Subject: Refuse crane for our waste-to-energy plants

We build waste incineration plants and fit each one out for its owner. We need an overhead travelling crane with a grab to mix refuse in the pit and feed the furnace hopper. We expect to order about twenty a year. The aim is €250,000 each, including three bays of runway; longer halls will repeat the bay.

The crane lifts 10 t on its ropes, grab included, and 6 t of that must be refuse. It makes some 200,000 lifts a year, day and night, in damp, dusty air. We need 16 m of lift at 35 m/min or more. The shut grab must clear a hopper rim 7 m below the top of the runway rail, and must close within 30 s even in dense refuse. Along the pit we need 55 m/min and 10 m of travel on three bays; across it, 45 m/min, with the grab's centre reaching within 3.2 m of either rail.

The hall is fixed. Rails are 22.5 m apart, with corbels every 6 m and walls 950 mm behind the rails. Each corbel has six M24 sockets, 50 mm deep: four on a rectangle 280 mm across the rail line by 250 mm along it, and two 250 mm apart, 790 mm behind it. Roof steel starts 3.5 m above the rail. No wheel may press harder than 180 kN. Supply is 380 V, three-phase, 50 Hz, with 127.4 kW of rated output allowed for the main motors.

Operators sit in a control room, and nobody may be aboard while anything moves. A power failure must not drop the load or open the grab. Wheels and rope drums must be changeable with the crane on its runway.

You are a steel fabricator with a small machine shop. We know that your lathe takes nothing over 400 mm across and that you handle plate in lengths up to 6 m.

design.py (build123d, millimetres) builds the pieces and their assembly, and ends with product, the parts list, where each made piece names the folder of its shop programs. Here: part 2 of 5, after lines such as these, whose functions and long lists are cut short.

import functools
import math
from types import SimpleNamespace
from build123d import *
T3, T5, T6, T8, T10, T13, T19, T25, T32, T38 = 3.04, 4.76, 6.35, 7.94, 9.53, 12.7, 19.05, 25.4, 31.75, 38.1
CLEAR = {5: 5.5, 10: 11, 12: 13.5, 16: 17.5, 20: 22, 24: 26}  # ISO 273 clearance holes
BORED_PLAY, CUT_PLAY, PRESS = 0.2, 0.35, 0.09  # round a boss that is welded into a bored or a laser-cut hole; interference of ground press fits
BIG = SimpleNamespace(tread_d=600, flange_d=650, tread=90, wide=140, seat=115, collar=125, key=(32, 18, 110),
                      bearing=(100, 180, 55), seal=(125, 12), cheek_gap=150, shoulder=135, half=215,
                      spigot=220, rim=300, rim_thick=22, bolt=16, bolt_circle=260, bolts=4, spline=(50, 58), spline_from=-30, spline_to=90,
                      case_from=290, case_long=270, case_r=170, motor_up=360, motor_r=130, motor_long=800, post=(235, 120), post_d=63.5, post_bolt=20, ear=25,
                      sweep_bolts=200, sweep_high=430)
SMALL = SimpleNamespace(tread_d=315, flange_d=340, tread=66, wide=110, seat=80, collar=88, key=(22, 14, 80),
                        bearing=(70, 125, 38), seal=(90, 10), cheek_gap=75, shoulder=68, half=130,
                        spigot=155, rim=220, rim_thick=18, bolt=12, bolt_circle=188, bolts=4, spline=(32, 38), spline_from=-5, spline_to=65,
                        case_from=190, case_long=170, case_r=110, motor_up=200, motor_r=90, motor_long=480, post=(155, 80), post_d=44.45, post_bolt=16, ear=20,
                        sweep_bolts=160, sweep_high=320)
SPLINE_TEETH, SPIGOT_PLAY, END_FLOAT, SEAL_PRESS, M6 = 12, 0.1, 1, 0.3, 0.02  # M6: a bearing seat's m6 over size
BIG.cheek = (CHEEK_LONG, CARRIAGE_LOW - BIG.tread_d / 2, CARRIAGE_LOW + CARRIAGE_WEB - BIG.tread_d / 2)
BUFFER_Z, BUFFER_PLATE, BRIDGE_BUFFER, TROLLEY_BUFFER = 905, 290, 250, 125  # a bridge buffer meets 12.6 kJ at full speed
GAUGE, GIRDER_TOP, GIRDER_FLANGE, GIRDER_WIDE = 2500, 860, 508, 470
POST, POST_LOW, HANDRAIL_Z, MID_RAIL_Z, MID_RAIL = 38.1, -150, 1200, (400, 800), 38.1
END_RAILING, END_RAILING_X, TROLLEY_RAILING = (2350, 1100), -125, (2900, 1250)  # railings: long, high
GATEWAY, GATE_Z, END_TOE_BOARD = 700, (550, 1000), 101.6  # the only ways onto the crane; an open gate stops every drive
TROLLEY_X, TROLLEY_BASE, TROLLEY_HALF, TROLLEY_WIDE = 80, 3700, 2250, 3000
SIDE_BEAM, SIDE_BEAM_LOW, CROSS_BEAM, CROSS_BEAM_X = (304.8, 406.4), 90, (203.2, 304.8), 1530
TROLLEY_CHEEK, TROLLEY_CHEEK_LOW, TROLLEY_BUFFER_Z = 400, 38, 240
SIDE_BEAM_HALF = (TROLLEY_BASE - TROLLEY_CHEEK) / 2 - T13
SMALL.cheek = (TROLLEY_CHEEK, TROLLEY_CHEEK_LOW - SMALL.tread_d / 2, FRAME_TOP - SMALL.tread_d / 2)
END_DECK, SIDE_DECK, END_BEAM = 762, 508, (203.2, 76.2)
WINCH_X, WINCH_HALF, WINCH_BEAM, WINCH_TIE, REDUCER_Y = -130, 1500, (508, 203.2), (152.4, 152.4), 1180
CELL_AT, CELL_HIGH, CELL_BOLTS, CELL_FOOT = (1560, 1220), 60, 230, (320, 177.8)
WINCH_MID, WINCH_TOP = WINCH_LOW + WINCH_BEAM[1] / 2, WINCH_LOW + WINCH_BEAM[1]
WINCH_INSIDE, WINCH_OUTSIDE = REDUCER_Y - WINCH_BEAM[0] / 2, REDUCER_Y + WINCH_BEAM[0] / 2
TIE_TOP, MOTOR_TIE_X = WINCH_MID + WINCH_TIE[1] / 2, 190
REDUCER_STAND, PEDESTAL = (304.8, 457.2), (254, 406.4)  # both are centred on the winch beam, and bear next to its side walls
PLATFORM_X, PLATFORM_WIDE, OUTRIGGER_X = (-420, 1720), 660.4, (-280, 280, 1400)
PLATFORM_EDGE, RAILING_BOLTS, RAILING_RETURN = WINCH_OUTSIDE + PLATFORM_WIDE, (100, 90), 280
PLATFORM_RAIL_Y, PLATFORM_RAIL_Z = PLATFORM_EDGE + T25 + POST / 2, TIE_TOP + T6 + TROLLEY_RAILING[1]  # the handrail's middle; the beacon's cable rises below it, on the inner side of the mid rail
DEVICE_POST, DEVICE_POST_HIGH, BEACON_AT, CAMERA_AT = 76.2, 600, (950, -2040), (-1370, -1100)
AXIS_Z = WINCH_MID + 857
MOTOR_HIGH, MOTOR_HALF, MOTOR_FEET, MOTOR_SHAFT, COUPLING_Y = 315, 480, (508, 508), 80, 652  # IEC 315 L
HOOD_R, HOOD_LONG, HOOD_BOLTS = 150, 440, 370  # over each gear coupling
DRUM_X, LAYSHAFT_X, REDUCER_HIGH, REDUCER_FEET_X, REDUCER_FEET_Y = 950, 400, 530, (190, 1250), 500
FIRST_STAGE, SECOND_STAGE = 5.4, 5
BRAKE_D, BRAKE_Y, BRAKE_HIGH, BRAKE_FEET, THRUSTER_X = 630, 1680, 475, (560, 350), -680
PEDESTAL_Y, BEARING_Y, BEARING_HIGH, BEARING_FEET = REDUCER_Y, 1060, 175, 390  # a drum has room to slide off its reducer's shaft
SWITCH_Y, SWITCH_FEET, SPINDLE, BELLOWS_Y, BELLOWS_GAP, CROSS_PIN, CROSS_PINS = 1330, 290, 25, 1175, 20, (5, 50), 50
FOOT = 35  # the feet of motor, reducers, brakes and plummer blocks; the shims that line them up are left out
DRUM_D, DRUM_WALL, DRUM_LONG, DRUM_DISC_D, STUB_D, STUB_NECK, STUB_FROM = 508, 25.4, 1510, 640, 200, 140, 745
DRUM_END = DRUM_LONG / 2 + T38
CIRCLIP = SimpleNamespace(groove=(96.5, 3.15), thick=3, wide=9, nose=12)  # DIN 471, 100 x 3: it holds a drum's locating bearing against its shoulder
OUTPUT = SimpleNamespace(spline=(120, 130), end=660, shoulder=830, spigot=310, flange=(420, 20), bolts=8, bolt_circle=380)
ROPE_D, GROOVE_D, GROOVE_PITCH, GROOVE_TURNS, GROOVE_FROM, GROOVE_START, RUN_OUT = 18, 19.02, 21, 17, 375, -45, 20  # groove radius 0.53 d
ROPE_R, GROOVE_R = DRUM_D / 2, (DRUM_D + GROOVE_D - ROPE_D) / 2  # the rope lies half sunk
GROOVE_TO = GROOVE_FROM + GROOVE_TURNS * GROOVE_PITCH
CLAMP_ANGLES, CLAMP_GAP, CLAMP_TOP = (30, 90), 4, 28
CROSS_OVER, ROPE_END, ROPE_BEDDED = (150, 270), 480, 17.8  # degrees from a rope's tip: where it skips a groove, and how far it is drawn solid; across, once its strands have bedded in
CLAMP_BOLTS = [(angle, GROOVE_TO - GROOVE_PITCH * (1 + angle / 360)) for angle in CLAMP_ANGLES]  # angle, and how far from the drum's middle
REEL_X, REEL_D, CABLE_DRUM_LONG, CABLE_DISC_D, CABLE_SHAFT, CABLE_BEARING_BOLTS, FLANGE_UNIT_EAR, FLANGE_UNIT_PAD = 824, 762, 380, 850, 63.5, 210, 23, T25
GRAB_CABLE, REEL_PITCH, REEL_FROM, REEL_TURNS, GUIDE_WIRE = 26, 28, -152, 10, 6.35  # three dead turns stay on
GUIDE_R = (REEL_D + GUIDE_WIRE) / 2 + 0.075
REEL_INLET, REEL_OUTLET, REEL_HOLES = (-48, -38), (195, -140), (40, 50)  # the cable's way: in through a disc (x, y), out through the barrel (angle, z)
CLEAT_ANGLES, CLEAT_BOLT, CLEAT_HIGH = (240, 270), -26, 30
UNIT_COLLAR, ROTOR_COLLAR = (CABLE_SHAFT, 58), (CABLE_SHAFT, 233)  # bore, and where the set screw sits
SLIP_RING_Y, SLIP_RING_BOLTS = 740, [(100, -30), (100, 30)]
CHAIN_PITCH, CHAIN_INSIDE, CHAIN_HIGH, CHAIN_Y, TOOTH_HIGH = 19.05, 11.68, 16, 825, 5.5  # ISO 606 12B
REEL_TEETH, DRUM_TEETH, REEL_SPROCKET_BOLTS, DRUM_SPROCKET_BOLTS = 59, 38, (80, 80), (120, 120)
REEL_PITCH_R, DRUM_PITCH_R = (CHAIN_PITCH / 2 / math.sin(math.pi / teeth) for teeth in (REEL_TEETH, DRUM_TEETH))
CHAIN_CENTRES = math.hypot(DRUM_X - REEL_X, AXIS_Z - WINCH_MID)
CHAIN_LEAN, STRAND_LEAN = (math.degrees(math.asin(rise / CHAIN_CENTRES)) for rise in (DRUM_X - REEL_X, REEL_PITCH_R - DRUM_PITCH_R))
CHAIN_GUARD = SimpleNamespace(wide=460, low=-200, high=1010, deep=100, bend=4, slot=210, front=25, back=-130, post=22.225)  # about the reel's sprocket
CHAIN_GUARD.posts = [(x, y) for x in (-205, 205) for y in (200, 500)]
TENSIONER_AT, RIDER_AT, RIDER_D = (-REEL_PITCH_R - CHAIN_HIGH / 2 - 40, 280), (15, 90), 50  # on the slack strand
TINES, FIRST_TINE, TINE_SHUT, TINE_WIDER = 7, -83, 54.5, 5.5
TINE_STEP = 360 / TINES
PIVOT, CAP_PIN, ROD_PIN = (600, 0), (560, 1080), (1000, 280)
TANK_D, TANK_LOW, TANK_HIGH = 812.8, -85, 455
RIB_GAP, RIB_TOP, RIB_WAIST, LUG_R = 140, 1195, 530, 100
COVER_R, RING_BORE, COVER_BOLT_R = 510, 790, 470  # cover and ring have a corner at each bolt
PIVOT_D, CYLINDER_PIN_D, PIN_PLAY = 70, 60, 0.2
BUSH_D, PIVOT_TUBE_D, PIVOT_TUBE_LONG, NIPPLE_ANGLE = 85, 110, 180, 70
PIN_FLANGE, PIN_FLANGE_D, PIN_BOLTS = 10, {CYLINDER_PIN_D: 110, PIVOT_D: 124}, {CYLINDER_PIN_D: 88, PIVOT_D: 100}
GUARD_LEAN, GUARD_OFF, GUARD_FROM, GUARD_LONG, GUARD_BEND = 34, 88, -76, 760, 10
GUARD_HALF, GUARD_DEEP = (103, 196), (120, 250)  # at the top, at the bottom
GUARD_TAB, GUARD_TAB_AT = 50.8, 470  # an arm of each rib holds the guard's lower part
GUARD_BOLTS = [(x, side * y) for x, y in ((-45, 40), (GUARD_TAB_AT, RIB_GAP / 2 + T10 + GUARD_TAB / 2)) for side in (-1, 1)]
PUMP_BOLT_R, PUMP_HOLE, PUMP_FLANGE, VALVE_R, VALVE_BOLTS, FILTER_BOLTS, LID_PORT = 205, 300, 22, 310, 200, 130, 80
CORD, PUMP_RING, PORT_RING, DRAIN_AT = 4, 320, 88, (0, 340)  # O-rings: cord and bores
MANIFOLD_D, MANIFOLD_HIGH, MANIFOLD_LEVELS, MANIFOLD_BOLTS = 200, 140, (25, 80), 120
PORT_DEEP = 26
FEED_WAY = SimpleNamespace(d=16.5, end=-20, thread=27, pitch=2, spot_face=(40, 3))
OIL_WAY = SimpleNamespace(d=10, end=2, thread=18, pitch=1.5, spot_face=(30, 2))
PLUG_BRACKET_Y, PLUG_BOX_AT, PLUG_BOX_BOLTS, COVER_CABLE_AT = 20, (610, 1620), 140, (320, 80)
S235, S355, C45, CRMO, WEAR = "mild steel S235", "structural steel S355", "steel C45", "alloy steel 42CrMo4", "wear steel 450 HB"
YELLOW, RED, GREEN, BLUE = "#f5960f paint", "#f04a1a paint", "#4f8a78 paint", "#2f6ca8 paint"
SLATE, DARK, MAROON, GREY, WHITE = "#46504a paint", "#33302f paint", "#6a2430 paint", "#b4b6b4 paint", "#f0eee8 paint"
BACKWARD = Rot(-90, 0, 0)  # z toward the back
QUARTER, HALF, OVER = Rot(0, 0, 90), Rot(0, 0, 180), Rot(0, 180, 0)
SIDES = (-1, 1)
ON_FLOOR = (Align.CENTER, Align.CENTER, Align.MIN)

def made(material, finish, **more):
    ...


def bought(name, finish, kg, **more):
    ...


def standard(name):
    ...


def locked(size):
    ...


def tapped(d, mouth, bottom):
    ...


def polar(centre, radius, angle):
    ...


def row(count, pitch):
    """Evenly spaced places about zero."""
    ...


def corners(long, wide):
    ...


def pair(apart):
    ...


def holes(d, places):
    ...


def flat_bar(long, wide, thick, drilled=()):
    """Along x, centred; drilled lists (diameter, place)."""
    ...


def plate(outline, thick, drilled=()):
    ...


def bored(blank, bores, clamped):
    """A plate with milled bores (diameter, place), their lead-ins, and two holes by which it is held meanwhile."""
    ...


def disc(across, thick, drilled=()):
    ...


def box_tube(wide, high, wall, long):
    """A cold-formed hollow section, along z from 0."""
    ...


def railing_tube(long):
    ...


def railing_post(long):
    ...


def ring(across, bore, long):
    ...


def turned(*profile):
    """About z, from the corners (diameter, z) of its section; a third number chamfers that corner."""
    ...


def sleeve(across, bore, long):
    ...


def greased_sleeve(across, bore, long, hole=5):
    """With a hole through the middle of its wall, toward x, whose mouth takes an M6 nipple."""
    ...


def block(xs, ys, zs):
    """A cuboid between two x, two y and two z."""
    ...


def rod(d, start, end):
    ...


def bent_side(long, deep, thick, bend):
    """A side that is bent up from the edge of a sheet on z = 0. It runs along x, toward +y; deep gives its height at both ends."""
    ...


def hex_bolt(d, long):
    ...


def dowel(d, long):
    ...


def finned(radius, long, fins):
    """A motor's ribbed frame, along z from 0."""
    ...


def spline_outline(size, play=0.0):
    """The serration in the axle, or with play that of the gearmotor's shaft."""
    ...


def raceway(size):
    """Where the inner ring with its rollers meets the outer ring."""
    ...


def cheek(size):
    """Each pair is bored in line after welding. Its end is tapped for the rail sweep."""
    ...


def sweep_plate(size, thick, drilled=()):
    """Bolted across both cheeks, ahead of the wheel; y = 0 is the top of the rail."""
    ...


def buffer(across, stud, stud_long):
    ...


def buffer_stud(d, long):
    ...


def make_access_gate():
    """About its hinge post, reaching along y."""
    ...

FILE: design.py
@bought("crane siren with flashing light 24 V 40 W", DARK, 4, material="aluminium", threads=[tapped(12, (0, 0, 0), (0, 0, 25))])
def make_siren():
    with BuildPart() as siren:
        add(block((-40, 40), (-230, 150), (0, 40)))
        with Locations((0, -170, 40)):
            add(turned((0, 0), (110, 0), (110, 90), (250, 230), (240, 230), (60, 100), (0, 100)))
        with Locations((0, 100, 40)):
            add(turned((0, 0), (130, 0), (130, 130, 30), (0, 130)))
        add(rod(12, (0, 0, 0), (0, 0, 25)), mode=Mode.SUBTRACT)
    return siren.part


@bought("anti-collision laser distance sensor 24 V", GREY, 0.9, material="aluminium", threads=[tapped(12, (0, 0, 0), (0, 0, 25))])
def make_distance_sensor():
    with BuildPart() as sensor:
        Box(70, 110, 120, align=ON_FLOOR)
        with Locations((0, -25, 120), (0, 25, 120)):
            Cylinder(20, 20)
        add(rod(12, (0, 0, 0), (0, 0, 25)), mode=Mode.SUBTRACT)
    return sensor.part


# ---------------------------------------------------------------- trolley frame

@made(S355, YELLOW)
def make_trolley_side_beam():
    return box_tube(*SIDE_BEAM, T8, 2 * SIDE_BEAM_HALF)


@made(S355, YELLOW)
def make_trolley_cross_beam():
    return box_tube(*CROSS_BEAM, T6, GAUGE - SIDE_BEAM[0])


@made(S355, YELLOW)
def make_trolley_end_beam():
    return box_tube(*END_BEAM, 4, TROLLEY_WIDE)


@made(S355, YELLOW)
def make_side_beam_cap():
    return flat_bar(*SIDE_BEAM, T13, [(30, (0, 0))])  # vented


@made(S355, YELLOW)
def make_trolley_cheek():
    return cheek(SMALL)


@made(S355, YELLOW)
def make_trolley_buffer_plate():
    """It is the rail sweep too."""
    return sweep_plate(SMALL, T19, [(20, (0, TROLLEY_BUFFER_Z))])


@locked("M10x35")
def make_buffer_plate_bolt():
    return hex_bolt(10, 35)


@made(S235, YELLOW)
def make_trolley_end_deck():
    return flat_bar(TROLLEY_WIDE, END_DECK, T6)


@made(S235, YELLOW)
def make_trolley_side_deck():
    return flat_bar(2 * (TROLLEY_HALF - END_DECK), SIDE_DECK, T6)


@made(S355, YELLOW)
def make_trolley_post():
    return railing_post(TROLLEY_RAILING[1] - POST / 2)


@made(S235, YELLOW)
def make_trolley_handrail():
    return railing_tube(TROLLEY_RAILING[0] + POST)


@made(S235, YELLOW)
def make_trolley_mid_rail():
    return flat_bar(TROLLEY_RAILING[0] - POST, MID_RAIL, T5)


@bought("polyurethane crane buffer 125 x 125 with M20 stud", "black rubber", 1.3, material="TPU", threads=buffer_stud(20, T19))
def make_trolley_buffer():
    return buffer(TROLLEY_BUFFER, 20, T19)


@made(S355, YELLOW)
def make_cell_pad():
    return flat_bar(CELL_BOLTS + 70, 101.6, T25, holes(20, pair(CELL_BOLTS)))


@bought("double-ended shear beam load cell 10 t, 700 ohm, 2 mV/V", "steel", 6, threads=[tapped(24, (0, 0, CELL_HIGH), (0, 0, CELL_HIGH - 35))])
def make_load_cell():
    with BuildPart() as cell:
        Box(CELL_BOLTS + 50, 60, FOOT, align=ON_FLOOR)
        Box(70, 60, CELL_HIGH, align=ON_FLOOR)
        Box(CELL_BOLTS - 60, 60, 5, align=ON_FLOOR, mode=Mode.SUBTRACT)
        with Locations(*pair(CELL_BOLTS)):
            Hole(CLEAR[20] / 2)
        with Locations((0, 0, CELL_HIGH)):
            Hole(12, 35)
    return cell.part


@locked("M20x55")
def make_cell_bolt():
    return hex_bolt(20, 55)


@locked("M24x60")
def make_foot_bolt():
    return hex_bolt(24, 60)


# ---------------------------------------------------------------- winch frame

@made(S355, YELLOW)
def make_winch_foot():
    return flat_bar(*CELL_FOOT, T32, [(CLEAR[24], (CELL_FOOT[0] / 2 - 45, 0))])


@made(S355, YELLOW)
def make_winch_beam():
    return box_tube(*WINCH_BEAM, T13, 2 * WINCH_HALF)


@made(S355, YELLOW)
def make_winch_beam_cap():
    return flat_bar(*WINCH_BEAM, T13, [(10, (0, 0))])  # tapped for the earth strap; elsewhere the hole is a vent


@made(S355, YELLOW)
def make_winch_tie():
    return box_tube(*WINCH_TIE, T6, 2 * WINCH_INSIDE)


@made(S355, YELLOW)
def make_outrigger():
    return box_tube(*WINCH_TIE, T6, PLATFORM_WIDE - T19)


@made(S235, YELLOW)
def make_platform():
    return flat_bar(PLATFORM_X[1] - PLATFORM_X[0], PLATFORM_WIDE, T6)


@made(S355, YELLOW)
def make_railing_pad():
    """Closes an outrigger's end, and carries a post of the platform's railing."""
    return flat_bar(*WINCH_TIE, T19, holes(12, corners(*RAILING_BOLTS)))


@made(S355, YELLOW)
def make_railing_foot():
    return flat_bar(*WINCH_TIE, T25, holes(CLEAR[12], corners(*RAILING_BOLTS)))


@locked("M12x40")
def make_railing_bolt():
    return hex_bolt(12, 40)


@made(S355, YELLOW)
def make_platform_post():
    return railing_post(PLATFORM_RAIL_Z - POST / 2 - WINCH_MID + WINCH_TIE[1] / 2)


@made(S235, YELLOW)
def make_platform_handrail():
    return railing_tube(PLATFORM_X[1] - PLATFORM_X[0])


@made(S235, YELLOW)
def make_platform_mid_rail():
    return flat_bar(PLATFORM_X[1] - PLATFORM_X[0], MID_RAIL, T5)


@made(S235, YELLOW)
def make_railing_return():
    """Closes the gap between railing and brake."""
    return railing_tube(RAILING_RETURN)


@bought("self-closing safety gate 600 x 550 with weld-on spring hinges", YELLOW, 7)
def make_platform_gate():
    """About its hinge post, reaching along y; z = 0 is its middle. It opens toward -x, onto the platform."""
    with BuildPart() as gate:
        add(Pos(0, 0, sum(GATE_Z) / 2 + 40) * OVER * make_access_gate())
    return gate.part


@made(S355, YELLOW)
def make_motor_stand():
    return box_tube(457.2, 355.6, T10, AXIS_Z - MOTOR_HIGH - T25 - TIE_TOP)


@made(S355, YELLOW)
def make_motor_pad():
    return flat_bar(MOTOR_FEET[0] + 140, 635, T25, holes(24, corners(*MOTOR_FEET)))


@made(S355, YELLOW)
def make_reducer_stand():
    return box_tube(*REDUCER_STAND, T13, AXIS_Z - REDUCER_HIGH - T25 - WINCH_TOP)


@made(S355, YELLOW)
def make_reducer_pad():
    return flat_bar(REDUCER_FEET_Y + 70, REDUCER_STAND[0] + 2 * T13, T25, [*holes(24, pair(REDUCER_FEET_Y)), (11, (0, 0))])


@made(S355, YELLOW)
def make_brake_stand():
    return box_tube(711.2, 304.8, T10, AXIS_Z - BRAKE_HIGH - T25 - TIE_TOP - T6)


@made(S355, YELLOW)
def make_brake_base():
    return flat_bar(750, 406.4, T25, [*holes(20, corners(*BRAKE_FEET)), (11, (0, 0))])


@made(S355, YELLOW)
def make_pedestal():
    return box_tube(*PEDESTAL, T10, AXIS_Z - BEARING_HIGH - T25 - WINCH_TOP)


@made(S355, YELLOW)
def make_pedestal_pad():
    block_bolts = [(x, BEARING_Y - PEDESTAL_Y) for x in row(2, BEARING_FEET)]
    switch_bolts = [(x, SWITCH_Y - PEDESTAL_Y) for x in row(2, SWITCH_FEET)]
    return flat_bar(BEARING_FEET + 70, PEDESTAL[1], T25, [*holes(20, block_bolts), *holes(10, switch_bolts), (11, (0, 0))])


@made(S235, YELLOW)
def make_device_post():
    return box_tube(DEVICE_POST, DEVICE_POST, 3, DEVICE_POST_HIGH)


def post_clamp():
    """A cap that clamps over the top of a device post."""
    with BuildPart() as cap:  # without its slit and pinch screws
        add(block(row(2, DEVICE_POST + 12), row(2, DEVICE_POST + 12), (-50, 10)))
        with BuildSketch():
            RectangleRounded(DEVICE_POST, DEVICE_POST, 6)
        extrude(amount=-50, mode=Mode.SUBTRACT)
    return cap.part


@bought("beacon 24 V 5 W with post clamp", WHITE, 0.8, material="aluminium")
def make_beacon():
    with BuildPart() as beacon:
        add(post_clamp())
        add(turned((0, 10), (110, 10), (110, 120, 25), (0, 120)))
    return beacon.part


@bought("rope-watch camera 24 V 12 W with radio link and post clamp", "#cdd6e0 paint", 7, material="aluminium")
def make_camera():
    with BuildPart() as camera:
        add(post_clamp())
        add(turned((0, 10), (100, 10), (100, 440, 15), (0, 440)))
        add(block((-480, -30), (-60, 60), (20, 125)))
    return camera.part


# ---------------------------------------------------------------- hoist

HOIST_MOTOR = "double-ended crane motor IEC 315 L, 380 V 90 kW 740 rpm, with encoder, overspeed switch and thermal protector"
REDUCER = "two-stage helical crane reducer, centres 950, ratio 27, 25 kN m, oil bath"
BRAKE = "spring-closed shoe brake 630, 1800 N m, with 380 V thruster"
PLUMMER = "plummer block with sealed spherical roller bearing BS2-2220-2RS"
CAM_SWITCH = "rotary cam limit switch with absolute encoder 24 V"
FLANGE_UNIT = "flange bearing unit UCFL213-40 with locking collar"
SLIP_RING = "through-bore slip ring 4 x 63 A + 6 x 10 A, 500 V"
HUB_FIT = 0.04  # couplings and brake drums go on warm
KEY = (22, 5)  # DIN 6885: wide, proud of the shaft
HOOD_THREADS = [tapped(10, (x, 0, side * MOTOR_HALF), (x, 0, side * (MOTOR_HALF - 20))) for x in row(2, HOOD_BOLTS) for side in SIDES]


def shaft_key(start, end, room=0.0):
    """The key in a shaft end, or with room the keyway of its hub."""
    wide, proud = KEY
    return block((0, MOTOR_SHAFT / 2 + proud + room), row(2, wide), (start, end))


@bought(HOIST_MOTOR, SLATE, 760, threads=HOOD_THREADS)
def make_hoist_motor():
    with BuildPart() as motor:
        with BuildSketch():
            Circle(285)
            with PolarLocations(290, 19, start_angle=-20, angular_range=220, endpoint=True):
                Rectangle(50, 10)
        extrude(amount=MOTOR_HALF - 90, both=True)
        add(turned((0, -MOTOR_HALF), (560, -MOTOR_HALF, 70), (560, MOTOR_HALF, 70), (0, MOTOR_HALF)))
        add(block(row(2, MOTOR_FEET[0] + 110), (-MOTOR_HIGH, FOOT - MOTOR_HIGH), row(2, MOTOR_FEET[1] + 110)))
        add(block(row(2, 380), (-MOTOR_HIGH, -180), row(2, MOTOR_FEET[1])))
        add(block((250, 450), (-60, 200), row(2, 400)))  # terminal box
        add([rod(CLEAR[24] + 2, (x, -MOTOR_HIGH, z), (x, FOOT - MOTOR_HIGH, z)) for x, z in corners(*MOTOR_FEET)], mode=Mode.SUBTRACT)
        add([rod(10, thread["from"], thread["to"]) for thread in HOOD_THREADS], mode=Mode.SUBTRACT)
        Cylinder(196, 560, mode=Mode.SUBTRACT)
        Cylinder(47.55, 2 * MOTOR_HALF, mode=Mode.SUBTRACT)
    return motor.part


@bought(HOIST_MOTOR, "steel", 330)
def make_hoist_rotor():
    end = COUPLING_Y - 2
    with BuildPart() as rotor:
        Cylinder(195, 559.6)
        Cylinder(47.5, 2 * MOTOR_HALF + 40)
        Cylinder(MOTOR_SHAFT / 2, 2 * end)
        add([shaft_key(side * (end - 130), side * end) for side in SIDES])
    return rotor.part


FLANGE_BOLTS, COUPLING_FLANGE = [polar((0, 0), 112, 45 * k) for k in range(8)], 22


def coupling_half(bolt_hole):
    """Hub and sleeve; z = 0 is the face of its flange."""
    long, bore = COUPLING_Y - MOTOR_HALF - 20, MOTOR_SHAFT - HUB_FIT
    with BuildPart() as half:
        add(turned((bore, 0), (260, 0), (260, COUPLING_FLANGE), (190, COUPLING_FLANGE), (190, 95), (130, 95), (130, long), (bore, long)))
        with Locations(*FLANGE_BOLTS):
            Hole(bolt_hole / 2)
        add(shaft_key(0, long, 0.4), mode=Mode.SUBTRACT)
    return half.part


@bought("gear coupling half with tapped flange, 80 keyed bore, 5 kN m", DARK, 21, threads=[tapped(12, (*at, 0), (*at, COUPLING_FLANGE)) for at in FLANGE_BOLTS])
def make_motor_coupling():
    return coupling_half(12)


@bought("gear coupling half with drilled flange, 80 keyed bore, 5 kN m", DARK, 21)
def make_reducer_coupling():
    return coupling_half(CLEAR[12])


@locked("M12x40 10.9")
def make_coupling_bolt():
    return hex_bolt(12, 40)


def horseshoe(outside, long):
    """Round the coupling, open at the bottom."""
    with BuildPart() as piece:
        with BuildSketch():
            for radius, mode in ((outside, Mode.ADD), (HOOD_R, Mode.SUBTRACT)):
                with Locations((0, -HOOD_R)):
                    SlotCenterToCenter(2 * HOOD_R, 2 * radius, rotation=90, mode=mode)
            with Locations((0, -HOOD_R)):
                Rectangle(4 * outside, 4 * outside, align=(Align.CENTER, Align.MAX), mode=Mode.SUBTRACT)
        extrude(amount=long)
    return piece.part


@made(S235, YELLOW)
def make_coupling_hood():
    return horseshoe(HOOD_R + T3, HOOD_LONG)


@made(S235, YELLOW)
def make_hood_flange():
    with BuildPart() as flange:
        add(horseshoe(HOOD_BOLTS / 2 + 20, T5))
        with Locations(*pair(HOOD_BOLTS)):
            Hole(CLEAR[10] / 2)
    return flange.part


@locked("M10x20")
def make_hood_bolt():
    return hex_bolt(10, 20)


REDUCER_SHAFTS = ((0, 95, 130), (LAYSHAFT_X, 110, 150), (DRUM_X, 150, 230))  # x, journal, radius of the bearing boss


@bought(REDUCER, GREEN, 620)
def make_reducer_case():
    """About the input shaft; z points to the brake."""
    with BuildPart() as case:
        with BuildSketch() as outline:
            Polygon((-260, -500), (DRUM_X + 500, -500), (DRUM_X + 500, 500), (-260, 500), align=None)
            fillet(outline.vertices().group_by(Axis.Y)[-1], 470)
            fillet(outline.vertices().group_by(Axis.Y)[0], 160)
        extrude(amount=170, both=True)
        add(block((-305, DRUM_X + 545), row(2, 56), row(2, 430)))  # the flange of the split
        add(block((-60, DRUM_X + 400), (-REDUCER_HIGH, FOOT - REDUCER_HIGH), row(2, REDUCER_FEET_Y + 70)))
        add(block((450, 800), (500, 515), row(2, 220)))  # inspection lid
        add([block((x - 12, x + 12), (-500, 340), row(2, 410)) for x in (640, 1320)])  # ribs
        add([Pos(x, 28, z) * BACKWARD * hex_bolt(20, 50) for x in (-200, 190, 590, 1230, 1400) for z in row(2, 385)])
        for x, journal, boss in REDUCER_SHAFTS:
            with Locations((x, 0)):
                Cylinder(boss, 460)
                add(block(row(2, 24), (-500, 400), row(2, 410)))
            with BuildSketch(), Locations((x, 0)), PolarLocations(boss - 25, 6):
                RegularPolygon(13, 6)
            extrude(amount=240, both=True)
        with BuildSketch():
            add(outline.sketch)
            offset(amount=-14)
        extrude(amount=156, both=True, mode=Mode.SUBTRACT)
        for (x, journal, boss), start, end in zip(REDUCER_SHAFTS, (-230, -215, -230), (230, 215, 215)):
            add(rod(journal + 0.1, (x, 0, start), (x, 0, end)), mode=Mode.SUBTRACT)
        add([rod(CLEAR[24] + 2, (x, -REDUCER_HIGH, z), (x, FOOT - REDUCER_HIGH, z)) for x in REDUCER_FEET_X for z in row(2, REDUCER_FEET_Y)], mode=Mode.SUBTRACT)
    return case.part


def pitch_circles(centres, ratio):
    """Pinion and wheel of a stage, drawn as plain discs."""
    pinion = 2 * centres / (1 + ratio)
    return pinion - 0.5, pinion * ratio - 0.5


@bought(REDUCER, "steel", 55)
def make_reducer_input():
    start, end = COUPLING_Y + 2 - REDUCER_Y, BRAKE_Y - REDUCER_Y + 85
    with BuildPart() as shaft:
        add(rod(MOTOR_SHAFT, (0, 0, start), (0, 0, end)))
        add(rod(95, (0, 0, start + 150), (0, 0, end - 170)))
        add(rod(pitch_circles(LAYSHAFT_X, FIRST_STAGE)[0], (0, 0, 35), (0, 0, 155.8)))
        add([shaft_key(start, start + 130), shaft_key(end - 150, end)])
    return shaft.part


@bought(REDUCER, "steel", 170)
def make_reducer_layshaft():
    with BuildPart() as shaft:
        Cylinder(55, 429.6)
        add(rod(pitch_circles(LAYSHAFT_X, FIRST_STAGE)[1], (0, 0, 40), (0, 0, 150)))
        add(rod(pitch_circles(DRUM_X - LAYSHAFT_X, SECOND_STAGE)[0], (0, 0, -150), (0, 0, 40)))
    return shaft.part


@bought(REDUCER, "steel", 380)
def make_reducer_output():
    with BuildPart() as shaft:
        with BuildSketch(Plane.XY.offset(OUTPUT.end - REDUCER_Y)):
            Polygon(*spline_outline(OUTPUT, 0.1), align=None)
        extrude(amount=OUTPUT.shoulder - OUTPUT.end)
        add(rod(150, (0, 0, OUTPUT.shoulder - REDUCER_Y), (0, 0, 214.8)))
        add(rod(pitch_circles(DRUM_X - LAYSHAFT_X, SECOND_STAGE)[1], (0, 0, -155.8), (0, 0, 25)))
    return shaft.part


@bought("brake drum DIN 15431, 630 x 236, 80 keyed bore", SLATE, 115)
def make_brake_drum():
    with BuildPart() as drum:
        add(turned((MOTOR_SHAFT - HUB_FIT, -85), (170, -85), (170, -10), (BRAKE_D - 36, -10), (BRAKE_D - 36, -118), (BRAKE_D, -118), (BRAKE_D, 118),
                   (BRAKE_D - 36, 118), (BRAKE_D - 36, 10), (170, 10), (170, 85), (MOTOR_SHAFT - HUB_FIT, 85)))
        with PolarLocations(195, 6):
            Hole(40)
        add(shaft_key(-85, 85, 0.4), mode=Mode.SUBTRACT)
    return drum.part


@bought(BRAKE, MAROON, 190)
def make_brake():
    """Base, two shoe levers, tie rod and spring tube, about the drum's axis."""
    base = FOOT - BRAKE_HIGH
    with BuildPart() as brake:  # one solid, with its shoes lifted as in running
        with BuildSketch():
            Circle(BRAKE_D / 2 + 45)
            Circle(BRAKE_D / 2 + 1, mode=Mode.SUBTRACT)
            Rectangle(2 * BRAKE_D, 380, mode=Mode.INTERSECT)
        extrude(amount=110, both=True)
        with BuildSketch():
            Polygon((190, base), (290, base), (440, -120), (440, 120), (340, 500), (270, 500), (345, 110), (345, -110), align=None)
            mirror(about=Plane.YZ)
            Polygon((-280, 440), (-280, 560), (-400, 560), (THRUSTER_X - 40, 480), (THRUSTER_X - 40, 440), align=None)
        extrude(amount=70, both=True)
        add(block((THRUSTER_X - 120, 370), (-BRAKE_HIGH, base), row(2, BRAKE_FEET[1] + 60)))
        add(rod(36, (-300, 465, 0), (390, 465, 0)))
        add(rod(90, (-500, base, 0), (-500, 450, 0)))
        add([rod(CLEAR[20] + 2, (x, -BRAKE_HIGH, z), (x, base, z)) for x, z in corners(*BRAKE_FEET)], mode=Mode.SUBTRACT)
    return brake.part


@bought(BRAKE, "#e4d8c4 paint", 45)
def make_thruster():
    top = 440 + BRAKE_HIGH - FOOT
    return turned((0, 0), (90, 0), (90, 150), (210, 150, 20), (210, 420), (260, 420), (260, 780, 50), (40, 780), (40, top), (0, top))


def coil(radius, pitch, wire, turns=1):
    """Right-handed, rising from the x axis."""
    with BuildPart() as helix:
        with BuildLine():
            for k in range(turns):
                Helix(pitch, pitch, radius, center=(0, 0, k * pitch))
        with BuildSketch(Plane.XZ), Locations((radius, 0)):
            Circle(wire / 2)
        sweep(is_frenet=True)
    return helix.part


def radial_hole(d, angle, z, reach):
    return rod(d, (0, 0, z), (*polar((0, 0), reach, angle), z))


GROOVE_END = GROOVE_TO - GROOVE_PITCH * GROOVE_START / 360
RUN_OUTS = [(GROOVE_START, z) for z in (GROOVE_END, GROOVE_END - GROOVE_TURNS * GROOVE_PITCH)]
COUPLING_BOLTS = [polar((0, 0), OUTPUT.bolt_circle / 2, (k + 0.5) * 360 / OUTPUT.bolts) for k in range(OUTPUT.bolts)]


def drum_half(side):
    """From the drum's middle toward that side of z. Its groove ends in two drilled holes."""
    turn = Pos(0, 0, -GROOVE_END) * Rot(0, 0, GROOVE_START) * coil(GROOVE_R, GROOVE_PITCH, GROOVE_D)
    turn = turn.mirror(Plane.XY) if side > 0 else turn
    with BuildPart() as half:  # a whole drum passes the lathe's swing and the mill's table, so two halves are milled and butt-welded
        with Locations((0, 0, side * DRUM_LONG / 4)):
            Cylinder(DRUM_D / 2, DRUM_LONG / 2)
            Hole(DRUM_D / 2 - DRUM_WALL)
        add([radial_hole(RUN_OUT, angle, side * z, DRUM_D) for angle, z in RUN_OUTS], mode=Mode.SUBTRACT)
        for k in range(GROOVE_TURNS):
            add(Pos(0, 0, -side * k * GROOVE_PITCH) * turn, mode=Mode.SUBTRACT)
        add([radial_hole(16, angle, side * z, DRUM_D) for angle, z in CLAMP_BOLTS], mode=Mode.SUBTRACT)
    return half.part


@made(S355, DARK)
def make_right_hand_rope_drum():
    return drum_half(-1)


@made(S355, DARK)
def make_left_hand_rope_drum():
    return drum_half(1)


@made(S355, MAROON)
def make_drum_disc():
    return bored(disc(DRUM_DISC_D, T38), [(STUB_D + BORED_PLAY, (0, 0))], pair(400))


@made(S355, MAROON)
def make_coupling_disc():
    return bored(disc(DRUM_DISC_D, T38, holes(20, COUPLING_BOLTS)), [(OUTPUT.spigot, (0, 0))], pair(400))


def rope_end(side):
    """It starts under its clamps, climbs over a ridge into the next groove, and passes under them again."""
    def middle(angle):
        share = min(max((angle - CROSS_OVER[0]) / (CROSS_OVER[1] - CROSS_OVER[0]), 0), 1)
        across, lift = polar((GROOVE_PITCH / 2, 0), GROOVE_PITCH / 2, 180 * (1 - share + math.sin(math.tau * share) / math.tau))
        return (*polar((0, 0), ROPE_R + lift, angle), side * (GROOVE_TO - GROOVE_PITCH * angle / 360 - across))

    with BuildPart() as rope:
        with BuildLine() as path:
            Spline(*[middle(angle) for angle in range(0, ROPE_END + 1, 10)])
        with BuildSketch(Plane(path.line @ 0, z_dir=path.line % 0)):
            Circle(ROPE_BEDDED / 2)
        sweep(is_frenet=True)
    return rope.part


@bought("wire rope 6 x 19 IWRC 18 mm, grade 1960, 226 kN, left lay, its clamped end", "blackened steel", 3)
def make_right_hand_rope_end():
    return rope_end(-1)


@bought("wire rope 6 x 19 IWRC 18 mm, grade 1960, 226 kN, right lay, its clamped end", "blackened steel", 3)
def make_left_hand_rope_end():
    return rope_end(1)


@bought("barrel coupling for rope drums, 40 kN m, 115 kN radial, 1.5 degrees, splined bore DIN 5480 130", DARK, 70)
def make_drum_coupling():
    """z = 0 bears on the drum's disc; z points to the reducer."""
    (flange, thick), inner, outer = OUTPUT.flange, OUTPUT.end - 5 - DRUM_END, OUTPUT.shoulder - DRUM_END
    spigot, bore = OUTPUT.spigot - SPIGOT_PLAY, OUTPUT.spline[0]
    with BuildPart() as coupling:  # sleeve, barrels and hub as one solid
        add(turned((bore, inner), (200, inner, 2), (200, -110), (spigot, -110, 3), (spigot, 0), (flange, 0), (flange, thick, 2), (290, thick), (290, 30, 2),
                   (200, 30), (200, outer, 2), (bore, outer, 2)))
        with BuildSketch(Plane.XY.offset(inner)):
            Polygon(*spline_outline(OUTPUT), align=None)
        extrude(amount=outer - inner, mode=Mode.SUBTRACT)
        with Locations(*COUPLING_BOLTS):
            Hole(CLEAR[20] / 2)
    return coupling.part


@locked("M20x55 10.9")
def make_drum_coupling_bolt():
    return hex_bolt(20, 55)


STUB_SHOULDER, STUB_SEAT, STUB_PIN = (y - STUB_FROM for y in (CHAIN_Y - T10 / 2, BEARING_Y - BIG.bearing[2] / 2, BELLOWS_Y - CROSS_PINS / 2))
STUB_GROOVE = STUB_SEAT + BIG.bearing[2]


def stub_blank():
    journal, nose, spindle, end = BIG.bearing[0] + M6, STUB_GROOVE + CIRCLIP.nose, SPINDLE - 0.05, BELLOWS_Y - BELLOWS_GAP / 2 - STUB_FROM
    floor, wall = CIRCLIP.groove[0], STUB_GROOVE + CIRCLIP.groove[1]
    groove = [(journal, STUB_GROOVE), (floor, STUB_GROOVE), (floor, wall), (journal, wall)]
    return turned((0, 0), (STUB_D, 0, 2), (STUB_D, STUB_SHOULDER, 1), (STUB_NECK, STUB_SHOULDER), (STUB_NECK, STUB_SEAT - 130), (120, STUB_SEAT - 60),
                  (120, STUB_SEAT, 1), (journal, STUB_SEAT), *groove, (journal, nose, 2), (spindle, nose), (spindle, end, 1), (0, end))


def cross_hole(z):
    return rod(CROSS_PIN[0], (-CROSS_PIN[1], 0, z), (CROSS_PIN[1], 0, z))


@made(S355, "steel")
def make_drum_stub():
    with BuildPart() as stub:
        add(stub_blank())
        with Locations(*[(*at, STUB_SHOULDER) for at in corners(*DRUM_SPROCKET_BOLTS)]):
            Hole(5, 26)
        add(cross_hole(STUB_PIN), mode=Mode.SUBTRACT)
    return stub.part


@bought("two-groove rope clamp plate GB/T 5975 for 18 mm rope", "zinc steel", 0.6)
def make_rope_clamp():
    """z = 0 is the drum's crown. It stands clear of the drum on two turns of the rope, and its bolt goes into the empty groove between them."""
    with BuildPart() as clamp:
        add(block(row(2, 55), row(2, 2 * GROOVE_PITCH + 26), (CLAMP_GAP, CLAMP_TOP)))
        add([rod(ROPE_D, (-30, y, 0), (30, y, 0)) for y in row(2, 2 * GROOVE_PITCH)], mode=Mode.SUBTRACT)
        Hole(CLEAR[16] / 2)
    return clamp.part


@locked("M16x55")
def make_clamp_bolt():
    return hex_bolt(16, 55)


@bought(PLUMMER, "#2c3640 paint", 42)
def make_plummer_block():
    with BuildPart() as housing_block:
        Cylinder(165, 140)
        chamfer(housing_block.edges().filter_by(GeomType.CIRCLE), 15)
        add(block(row(2, 280), (-BEARING_HIGH, 0), row(2, 100)))
        add(block(row(2, BEARING_FEET + 60), (-BEARING_HIGH, FOOT - BEARING_HIGH), row(2, 120)))
        add([rod(CLEAR[20] + 2, (x, -BEARING_HIGH, 0), (x, FOOT - BEARING_HIGH, 0)) for x in row(2, BEARING_FEET)], mode=Mode.SUBTRACT)
        Hole(61)
        Cylinder(raceway(BIG) / 2, BIG.bearing[2] + 0.2, mode=Mode.SUBTRACT)
    return housing_block.part


@bought(PLUMMER, "steel", 3)
def make_plummer_bearing():
    return sleeve(raceway(BIG) - 0.1, BIG.bearing[0], BIG.bearing[2])


@bought("circlip DIN 471 100 x 3", "blackened steel", 0.054, material="spring steel")
def make_drum_circlip():
    inner = CIRCLIP.groove[0] / 2
    with BuildPart() as circlip:  # of even width
        with BuildSketch():
            Circle(inner + CIRCLIP.wide)
            Circle(inner, mode=Mode.SUBTRACT)
            Rectangle(2 * inner, 8, align=(Align.MIN, Align.CENTER), mode=Mode.SUBTRACT)
        extrude(amount=CIRCLIP.thick)
        with Locations(*[polar((0, 0), inner + CIRCLIP.wide / 2, side * 10) for side in SIDES]):
            Hole(3.5 / 2)
    return circlip.part

@bought(CAM_SWITCH, "#2c3640 paint", 6, material="aluminium")
def make_limit_switch():
    with BuildPart() as switch:
        Cylinder(110, 220)
        chamfer(switch.edges().filter_by(GeomType.CIRCLE), 15)
        add(block(row(2, 120), (-BEARING_HIGH, 0), row(2, 80)))
        add(block(row(2, SWITCH_FEET + 40), (-BEARING_HIGH, 10 - BEARING_HIGH), row(2, 80)))
        add([rod(CLEAR[10] + 1, (x, -BEARING_HIGH, 0), (x, 10 - BEARING_HIGH, 0)) for x in row(2, SWITCH_FEET)], mode=Mode.SUBTRACT)
        add(rod(SPINDLE + 0.1, (0, 0, 40), (0, 0, 110)), mode=Mode.SUBTRACT)
    return switch.part


def collar_thread(bore, z):
    return [tapped(10, (bore / 2 + 10, 0, z), (bore / 2, 0, z))]


def with_collar_hole(hub, z):
    with BuildPart() as piece:
        add(hub)
        add(rod(10, (0, 0, z), (100, 0, z)), mode=Mode.SUBTRACT)
    return piece.part


@standard("ISO4026 M10x10")
def make_set_screw():
    return turned((0, -10), (10, -10, 1.5), (10, 0), (5, 0), (5, -4), (0, -4))


@bought(CAM_SWITCH, "steel", 0.4)
def make_limit_switch_shaft():
    middle = SWITCH_Y - BELLOWS_Y
    with BuildPart() as shaft:
        add(turned((0, 40), (SPINDLE, 40), (SPINDLE, middle - BELLOWS_GAP / 2, 1), (0, middle - BELLOWS_GAP / 2)))
        add(cross_hole(middle - CROSS_PINS / 2), mode=Mode.SUBTRACT)
    return shaft.part


@bought("flexible bellows coupling 50 x 80, 25 bores with pin holes, 0.5 radial, 2 degrees", "steel", 0.4)
def make_bellows_coupling():
    folds = [(d, z) for d, z in zip((50, 40, 50, 40, 50, 40, 50), row(7, 5))]
    with BuildPart() as coupling:
        add(turned((SPINDLE, -40, 1), (50, -40, 1), *folds, (50, 40, 1), (SPINDLE, 40, 1)))
        add([cross_hole(z) for z in row(2, CROSS_PINS)], mode=Mode.SUBTRACT)
    return coupling.part


@standard("ISO2338 5x50")
def make_cross_pin():
    return dowel(*CROSS_PIN)


@locked("M10x25")
def make_switch_bolt():
    return hex_bolt(10, 25)


@locked("M24x60")
def make_motor_bolt():
    return hex_bolt(24, 60)


@locked("M24x60")
def make_reducer_bolt():
    return hex_bolt(24, 60)


@locked("M20x55")
def make_brake_bolt():
    return hex_bolt(20, 55)


@locked("M20x55")
def make_plummer_bolt():
    return hex_bolt(20, 55)


@locked("M10x25")
def make_slip_ring_bolt():
    return hex_bolt(10, 25)


def sprocket(teeth, pitch_r, bore, drilled):
    with BuildSketch() as gap:
        with BuildLine():
            seat = CenterArc((0, 0), 6.1, 120, 120)
            Polyline(seat @ 1, seat @ 1 + polar((0, 0), 12, -25), seat @ 0 + polar((0, 0), 12, 25), seat @ 0)
        make_face()
    with BuildPart() as piece:
        with BuildSketch():
            Circle(pitch_r + TOOTH_HIGH)
            Circle(bore / 2, mode=Mode.SUBTRACT)
            with PolarLocations(pitch_r, teeth):
                add(gap.sketch, mode=Mode.SUBTRACT)
        extrude(amount=T10 / 2, both=True)
        for d, place in drilled:
            with Locations(place):
                Hole(d / 2)
    return piece.part


@made(C45, "blackened steel")
def make_drum_sprocket():
    return sprocket(DRUM_TEETH, DRUM_PITCH_R, STUB_NECK + CUT_PLAY, holes(CLEAR[10], corners(*DRUM_SPROCKET_BOLTS)))


@made(C45, "blackened steel")
def make_cable_sprocket():
    """A socket reaches the flange unit's bolts through its two large holes."""
    return sprocket(REEL_TEETH, REEL_PITCH_R, CABLE_SHAFT + CUT_PLAY, [*holes(CLEAR[10], corners(*REEL_SPROCKET_BOLTS)), *holes(45, pair(CABLE_BEARING_BOLTS))])


@made(S355, DARK)
def make_sprocket_flange():
    return disc(150, T10, [(CABLE_SHAFT + CUT_PLAY, (0, 0)), *holes(10, corners(*REEL_SPROCKET_BOLTS))])


@locked("M10x20")
def make_sprocket_bolt():
    return hex_bolt(10, 20)


def chain_loop(beyond):
    """The outline round both pitch circles, so far beyond them."""
    wheels = (((0, 0), REEL_PITCH_R + beyond), ((0, CHAIN_CENTRES), DRUM_PITCH_R + beyond))
    with BuildSketch() as loop:
        with BuildLine():
            low, high = CenterArc(*wheels[0], 180 - STRAND_LEAN, 180 + 2 * STRAND_LEAN), CenterArc(*wheels[1], STRAND_LEAN, 180 - 2 * STRAND_LEAN)
            Line(low @ 1, high @ 0)
            Line(high @ 1, low @ 0)
        make_face()
    return loop.sketch


@bought("roller chain ISO 606 12B-1, 140 links", "blackened steel", 3)
def make_roller_chain():
    outside, inside = chain_loop(CHAIN_HIGH / 2), chain_loop(-CHAIN_HIGH / 2)
    with BuildPart() as chain:  # a plain, taut band, without its links
        extrude(outside, amount=11, both=True)
        extrude(inside, amount=11, both=True, mode=Mode.SUBTRACT)
        for y, pitch_r in ((0, REEL_PITCH_R), (CHAIN_CENTRES, DRUM_PITCH_R)):
            with Locations((0, y)):
                Cylinder(pitch_r + TOOTH_HIGH + 0.1, CHAIN_INSIDE, mode=Mode.SUBTRACT)  # the teeth run between the link plates
    return chain.part


@bought("self-adjusting chain tensioner for 12B, 350 N, 50 of travel, with idler roller", BLUE, 1.2, threads=[tapped(10, (0, 0, 0), (0, 0, 20))])
def make_chain_tensioner():
    plane = -CHAIN_GUARD.back
    with BuildPart() as tensioner:  # spring body, arm and roller as one solid
        Cylinder(22, plane - 20, align=ON_FLOOR)
        with BuildSketch(Plane.XY.offset(plane - 20)):
            SlotCenterPoint([v / 2 for v in RIDER_AT], RIDER_AT, 36)
        extrude(amount=6)
        add([rod(16, (*RIDER_AT, plane - 14), (*RIDER_AT, plane)), rod(RIDER_D, (*RIDER_AT, plane - 11), (*RIDER_AT, plane + 11))])
        add(rod(10, (0, 0, 0), (0, 0, 20)), mode=Mode.SUBTRACT)
    return tensioner.part


@made(S235, YELLOW)
def make_chain_guard():
    """A tray over chain and sprockets; its slot lets it lift off past both shafts."""
    size = CHAIN_GUARD
    long, half, deep = size.high - size.low, size.wide / 2, (size.deep, size.deep)
    with BuildPart() as guard:
        with BuildSketch():
            with Locations((0, size.low)):
                Rectangle(size.wide, long, align=(Align.CENTER, Align.MIN))
            SlotCenterToCenter(2 * CHAIN_CENTRES, size.slot, rotation=90, mode=Mode.SUBTRACT)
        extrude(amount=T3)
        for at, turn, edge in (((-half, size.low), 90, long), ((-half, size.high), 0, size.wide), ((half, size.high), -90, long)):
            add(Pos(*at) * Rot(0, 0, turn) * bent_side(edge, deep, T3, size.bend))
        with Locations(*size.posts):
            Hole(CLEAR[10] / 2)
    return guard.part


@made(S235, YELLOW)
def make_chain_guard_back():
    """Stands on the winch beam, and carries the guard's posts and the tensioner."""
    half, top, lean = CHAIN_GUARD.wide / 2 + 5, max(y for _, y in CHAIN_GUARD.posts) + 25, math.radians(CHAIN_LEAN)
    feet = [(x, (WINCH_BEAM[1] / 2 + x * math.sin(lean)) / math.cos(lean)) for x in (-half, half)]
    return plate([*feet, (half, top), (-half, top)], T6, [(CLEAR[10], Vector(TENSIONER_AT).rotate(Axis.Z, -STRAND_LEAN))])


@made(S235, YELLOW)
def make_chain_guard_post():
    long = CHAIN_GUARD.front - T3 - CHAIN_GUARD.back
    with BuildPart() as post:
        Cylinder(CHAIN_GUARD.post / 2, long, align=ON_FLOOR)
        with Locations((0, 0, long)):
            Hole(5, 28)
    return post.part


@locked("M10x20")
def make_chain_guard_bolt():
    return hex_bolt(10, 20)


@made(S235, MAROON)
def make_cable_drum():
    with BuildPart() as drum:
        Cylinder(REEL_D / 2, CABLE_DRUM_LONG)
        Hole(REEL_D / 2 - T10)
        add(radial_hole(REEL_HOLES[1], *REEL_OUTLET, REEL_D), mode=Mode.SUBTRACT)
        add([radial_hole(10, angle, REEL_OUTLET[1] + CLEAT_BOLT, REEL_D) for angle in CLEAT_ANGLES], mode=Mode.SUBTRACT)
    return drum.part


@made(S235, MAROON)
def make_cable_guide():
    """A wire, welded round the barrel, that keeps each turn of the cable in its place."""
    return coil(GUIDE_R, REEL_PITCH, GUIDE_WIRE, REEL_TURNS)


@bought("cable cleat for 26 mm cable", "black plastic", 0.05, material="PA6-GF30")
def make_cable_cleat():
    """The cable passes along x, and is squeezed by 1."""
    half = GRAB_CABLE / 2
    with BuildPart() as cleat:
        add(block(row(2, 30), (CLEAT_BOLT - 12, half + 4), (0, CLEAT_HIGH)))
        add([block(row(2, 30), row(2, GRAB_CABLE), (0, half - 1)), rod(GRAB_CABLE, (-15, 0, half - 1), (15, 0, half - 1))], mode=Mode.SUBTRACT)
        with Locations((0, CLEAT_BOLT)):
            Hole(CLEAR[10] / 2)
    return cleat.part


@locked("M10x40")
def make_cleat_bolt():
    return hex_bolt(10, 40)


@made(S235, MAROON)
def make_cable_disc():
    hand_holes = [polar((0, 0), 230, REEL_OUTLET[0] + 90 * k) for k in range(4)]
    return disc(CABLE_DISC_D, T6, [(CABLE_SHAFT + CUT_PLAY, (0, 0)), (REEL_HOLES[0], REEL_INLET), *holes(200, hand_holes)])


@made(S355, "steel")
def make_cable_shaft():
    with BuildPart() as shaft:
        Cylinder(CABLE_SHAFT / 2, 2 * (WINCH_INSIDE - FLANGE_UNIT_PAD - 5))
    return shaft.part


@made(S355, YELLOW)
def make_flange_unit_pad():
    return flat_bar(CABLE_BEARING_BOLTS + 60, 152.4, FLANGE_UNIT_PAD, holes(20, pair(CABLE_BEARING_BOLTS)))


@bought(FLANGE_UNIT, BLUE, 3.3)
def make_flange_unit():
    with BuildPart() as unit:
        with BuildSketch():
            SlotCenterToCenter(CABLE_BEARING_BOLTS, 48)
        extrude(amount=FLANGE_UNIT_EAR)
        Cylinder(77.5, 50, align=ON_FLOOR)
        with Locations(*pair(CABLE_BEARING_BOLTS)):
            Hole(11.5)
        Hole(42.5)
        add(rod(100, (0, 0, 14), (0, 0, 46)), mode=Mode.SUBTRACT)
    return unit.part


@bought(FLANGE_UNIT, "steel", 1.9, threads=collar_thread(*UNIT_COLLAR))
def make_flange_unit_bearing():
    return with_collar_hole(turned((CABLE_SHAFT, 4.6), (84, 4.6), (84, 14.1), (99.9, 14.1), (99.9, 45.9), (84, 45.9), (84, 69.7), (CABLE_SHAFT, 69.7)), UNIT_COLLAR[1])


@locked("M20x45")
def make_flange_unit_bolt():
    return hex_bolt(20, 45)


@bought(SLIP_RING, GREY, 7, material="aluminium", threads=[tapped(10, (*at, 0), (*at, 20)) for at in SLIP_RING_BOLTS])
def make_slip_ring():
    with BuildPart() as stator:
        add(ring(260, 150, 220))
        add([rod(10, (*at, 0), (*at, 20)) for at in SLIP_RING_BOLTS], mode=Mode.SUBTRACT)
    return stator.part


@bought(SLIP_RING, "black plastic", 4, material="aluminium", threads=collar_thread(*ROTOR_COLLAR))
def make_slip_ring_rotor():
    return with_collar_hole(ring(149.9, CABLE_SHAFT, 245), ROTOR_COLLAR[1])


@made(S235, YELLOW)
def make_slip_ring_arm():
    reach = WINCH_HALF - WINCH_TIE[0] - REEL_X
    return plate([(80, -50), (reach, -50), (reach, 50), (80, 50)], T10, holes(CLEAR[10] + 1, SLIP_RING_BOLTS))


# ---------------------------------------------------------------- grab body

GAP_ANGLES = [FIRST_TINE + (k + 0.5) * TINE_STEP for k in range(TINES)]
VALVE_ANGLE, FILTER_ANGLE = GAP_ANGLES[0], GAP_ANGLES[-1]
FEED_PORT_ANGLE = FIRST_TINE + TINE_STEP
COVER_BOLTS = [polar((0, 0), COVER_BOLT_R, angle) for angle in GAP_ANGLES]
COVER_OUTLINE = [polar((0, 0), COVER_R, angle + side * 4) for angle in GAP_ANGLES for side in SIDES]
PUMP_BOLTS = [polar((0, 0), PUMP_BOLT_R, FIRST_TINE + 45 + 90 * k) for k in range(4)]
VALVE_AT, FILTER_AT = polar((0, 0), VALVE_R, VALVE_ANGLE), polar((0, 0), VALVE_R, FILTER_ANGLE)
LID_BOLTS = [polar(at, side * apart / 2, angle + 90) for at, apart, angle in ((VALVE_AT, VALVE_BOLTS, VALVE_ANGLE), (FILTER_AT, FILTER_BOLTS, FILTER_ANGLE)) for side in SIDES]
RIB_BORES = [(PIVOT_TUBE_D + BORED_PLAY, PIVOT), (CYLINDER_PIN_D, CAP_PIN)]
LID_THREADS, LID_HOLE_DEEP = ((12, PUMP_BOLTS), (10, LID_BOLTS)), 19
PUMP_PORT, VALVE_PORTS_X = (100, 173), 290  # with x toward the valve block
PUMP = "pump set: motor 380 V 22 kW 1470 rpm IP55 with thermal protector, bell housing and power-regulated piston pump 100 l/min 180 bar"
CYLINDER = "hydraulic cylinder 100/56 x 480, 180 bar, cushioned, with bushed eyes"


def pin_bolts(bore, centre=(0, 0)):
    return [polar(centre, side * PIN_BOLTS[bore] / 2, 90) for side in SIDES]


@made(S355, RED)
def make_tank_shell():
    return ring(TANK_D, TANK_D - 2 * T8, TANK_HIGH)


@made(S355, RED)
def make_tank_floor():
    return disc(TANK_D, T13, [(12, DRAIN_AT)])


@bought("magnetic drain plug M12 with bonded seal", "zinc steel", 0.03, threads=[{**tapped(12, (0, 0, 0), (0, 0, -12)), "male": True}])
def make_drain_plug():
    return hex_bolt(12, 12)


@made(S355, RED)
def make_tank_lid():
    """Its tapped holes are blind, so that none leads into the tank."""
    with BuildPart() as lid:
        add(disc(TANK_D, T25, [(PUMP_HOLE + 4, (0, 0)), *holes(LID_PORT, (VALVE_AT, FILTER_AT))]))
        for d, places in LID_THREADS:
            with Locations(*[(*at, T25 / 2) for at in places]):
                Hole(d / 2, LID_HOLE_DEEP)
    return lid.part


def o_ring(bore):
    with BuildPart() as seal:
        Torus((bore + CORD) / 2, CORD / 2)
    return seal.part


def ring_groove(bore):
    """In a flange's face; it squeezes the O-ring by a fifth."""
    return ring(bore + 2 * CORD, bore - 0.6 * CORD, 0.8 * CORD)


@standard("ORING 320x4")
def make_pump_seal():
    return o_ring(PUMP_RING)


@standard("ORING 88x4")
def make_port_seal():
    return o_ring(PORT_RING)


@made(S355, RED)
def make_body_rib():
    """One of a pair: lower lug for the tine, upper lug for the cylinder, and a sloped seat and an arm for the guard."""
    inner = math.sqrt((TANK_D / 2) ** 2 - (RIB_GAP / 2) ** 2)
    seat = polar(CAP_PIN, GUARD_OFF, GUARD_LEAN)
    seat_top = polar(seat, (RIB_TOP - seat[1]) / math.cos(math.radians(GUARD_LEAN)), GUARD_LEAN + 90)
    low, high = (polar(seat, GUARD_TAB_AT - along, GUARD_LEAN - 90) for along in row(2, GUARD_TAB))
    arm = [(RIB_WAIST, low[1]), low, high, (RIB_WAIST, high[1] + 40)]
    with BuildPart() as rib:
        with BuildSketch():
            with BuildLine():
                lug = CenterArc(PIVOT, LUG_R, -90, 130)
                Polyline(lug @ 1, (RIB_WAIST, 290), *arm, (RIB_WAIST, 900), polar(seat, 100, GUARD_LEAN - 90), seat_top, (inner, RIB_TOP), (inner, -LUG_R), lug @ 0)
            make_face()
        extrude(amount=T10 / 2, both=True)
        with Locations(*pin_bolts(CYLINDER_PIN_D, CAP_PIN)):
            Hole(5)
    return bored(rib.part, RIB_BORES, [(450, 1140), (450, 0)])


@made(S355, RED)
def make_pivot_tube():
    return greased_sleeve(PIVOT_TUBE_D, BUSH_D, PIVOT_TUBE_LONG)


@made("phosphor bronze", "bronze")
def make_pivot_bush():
    return greased_sleeve(BUSH_D + PRESS, PIVOT_D, PIVOT_TUBE_LONG, hole=10)


@bought("grease nipple DIN 71412 A M6", "zinc steel", 0.004, threads=[{**tapped(6, (0, 0, 0), (0, 0, -6)), "male": True}])
def make_grease_nipple():
    with BuildPart() as nipple:
        with BuildSketch():
            RegularPolygon(3.5, 6, major_radius=False)
        extrude(amount=3)
        add(turned((0, -6), (6, -6), (6, 3), (4.5, 5), (6.5, 7.5), (4.5, 10), (0, 10)))
    return nipple.part


@made(S355, RED)
def make_top_ring():
    return plate(COVER_OUTLINE, T25, [(RING_BORE, (0, 0)), *holes(24, COVER_BOLTS)])


@made(S355, RED)
def make_grab_cover():
    return plate(COVER_OUTLINE, T25, [*holes(CLEAR[24], COVER_BOLTS), *holes(CLEAR[16], pair(MANIFOLD_BOLTS)), (40, COVER_CABLE_AT)])


@locked("M24x50")
def make_cover_bolt():
    return hex_bolt(24, 50)


@made(S355, RED)
def make_guard_pad():
    half = RIB_GAP / 2
    return plate([(GUARD_FROM, -half), (-18, -half), (-18, half), (GUARD_FROM, half)], T13, holes(12, GUARD_BOLTS[:2]))


@made(S355, RED)
def make_guard_tab():
    return flat_bar(GUARD_TAB, GUARD_TAB, T13, [(12, (0, 0))])


@made(S355, RED)
def make_cylinder_guard():
    """A tapered channel: its back lies on z = 0 and runs down the cylinder along x; its sides stand up."""
    flare = math.degrees(math.atan2(GUARD_HALF[1] - GUARD_HALF[0], GUARD_LONG))
    edge = math.hypot(GUARD_HALF[1] - GUARD_HALF[0], GUARD_LONG)
    with BuildPart() as guard:
        with BuildSketch():
            Polygon((0, 0), (GUARD_LONG, 0), (GUARD_LONG, GUARD_HALF[1]), (0, GUARD_HALF[0]), align=None)
        extrude(amount=T5)
        add(Pos(0, GUARD_HALF[0]) * Rot(0, 0, flare) * bent_side(edge, GUARD_DEEP, T5, GUARD_BEND))
        mirror(about=Plane.XZ)
        with Locations(*[(x - GUARD_FROM, y) for x, y in GUARD_BOLTS]):
            Hole(CLEAR[12] / 2)
    return guard.part


@locked("M12x20")
def make_guard_bolt():
    return hex_bolt(12, 20)


def pump_shaft(room=0.0):
    """With the pump's cylinder block and the motor's cage, or with room their chambers."""
    d = 48 + room
    return turned((0, -350 - room), (120 + room, -350 - room), (120 + room, room - 220), (d, room - 220), (d, 140 - room), (180 + room, 140 - room),
                  (180 + room, 420 + room), (d, 420 + room), (d, 660), (0, 660))


@bought(PUMP, "steel", 60)
def make_pump_rotor():
    return pump_shaft()


@bought(PUMP, DARK, 155)
def make_pump_set():
    with BuildPart() as pump:
        add(turned((0, -440), (60, -440), (60, -380), (170, -380), (170, -170), (PUMP_HOLE, -40), (PUMP_HOLE, 0), (450, 0), (450, PUMP_FLANGE), (290, PUMP_FLANGE),
                   (290, 500), (345, 500), (345, 660, 40), (0, 660)))
        with Locations((0, 0, 80)):
            add(finned(170, 420, 24))
        add(block((130, 230), (0, 140), (300, 460)))  # terminal box
        add(rod(44, (*PUMP_PORT, 0), (*PUMP_PORT, PUMP_FLANGE + 12)).rotate(Axis.Z, VALVE_ANGLE))  # pressure port
        add([pump_shaft(0.15), ring_groove(PUMP_RING)], mode=Mode.SUBTRACT)
        with Locations(*PUMP_BOLTS):
            Hole(CLEAR[12] / 2)
    return pump.part


@locked("M12x35")
def make_pump_bolt():
    return hex_bolt(12, 35)


@locked("M10x20")
def make_lid_bolt():
    return hex_bolt(10, 20)


@locked("M16x45")
def make_manifold_bolt():
    return hex_bolt(16, 45)


@bought("valve block: 4/3 solenoid valve 24 V, relief valve 180 bar, pilot check valves", GREY, 26)
def make_valve_block():
    with BuildPart() as valve:
        Box(110, VALVE_BOLTS + 30, 10, align=ON_FLOOR)
        Box(110, 150, 190, align=ON_FLOOR)
        add(rod(50, (45, -70, 130), (45, 70, 130)))  # solenoids
        add(rod(LID_PORT - 10, (0, 0, 0), (0, 0, -120)))  # the relief valve's stand pipe
        add(ring_groove(PORT_RING), mode=Mode.SUBTRACT)
        with Locations((0, -VALVE_BOLTS / 2), (0, VALVE_BOLTS / 2)):
            Hole(CLEAR[10] / 2)
    return valve.part


@bought("tank-top return filter with breather and filler", DARK, 3, material="aluminium")
def make_oil_filter():
    with BuildPart() as oil_filter:
        add(turned((0, -260), (LID_PORT - 6, -260), (LID_PORT - 6, 0), (160, 0), (160, 10), (95, 10), (95, 110, 12), (0, 110)))
        add(ring_groove(PORT_RING), mode=Mode.SUBTRACT)
        with Locations((0, -FILTER_BOLTS / 2), (0, FILTER_BOLTS / 2)):
            Hole(CLEAR[10] / 2)
    return oil_filter.part


def manifold_blank():
    return turned((0, 0), (MANIFOLD_D, 0, 2), (MANIFOLD_D, MANIFOLD_HIGH, 2), (0, MANIFOLD_HIGH))


MANIFOLD_PORTS = [(angle, z, FEED_WAY if angle == FEED_PORT_ANGLE else OIL_WAY) for z in MANIFOLD_LEVELS for angle in (*GAP_ANGLES, FEED_PORT_ANGLE)]


@made(C45, DARK)
def make_manifold():
    """Two stars of oil ways: the lower shuts the tines, the upper opens them."""
    with BuildPart() as manifold:
        add(manifold_blank())
        for angle, z, way in MANIFOLD_PORTS:
            mouth, deep, (face, sunk) = Plane((*polar((0, 0), MANIFOLD_D / 2, angle), z), z_dir=(*polar((0, 0), -1, angle), 0)), MANIFOLD_D / 2 - way.end, way.spot_face
            add(mouth * turned((0, 0), (face, 0), (face, sunk), (way.thread, sunk), (way.thread, PORT_DEEP), (way.d, PORT_DEEP), (way.d, deep), (0, deep + 0.3 * way.d)),
                mode=Mode.SUBTRACT)
        with Locations(*[(x, 0, MANIFOLD_HIGH) for x in row(2, MANIFOLD_BOLTS)]):
            Hole(8, 32)
    return manifold.part
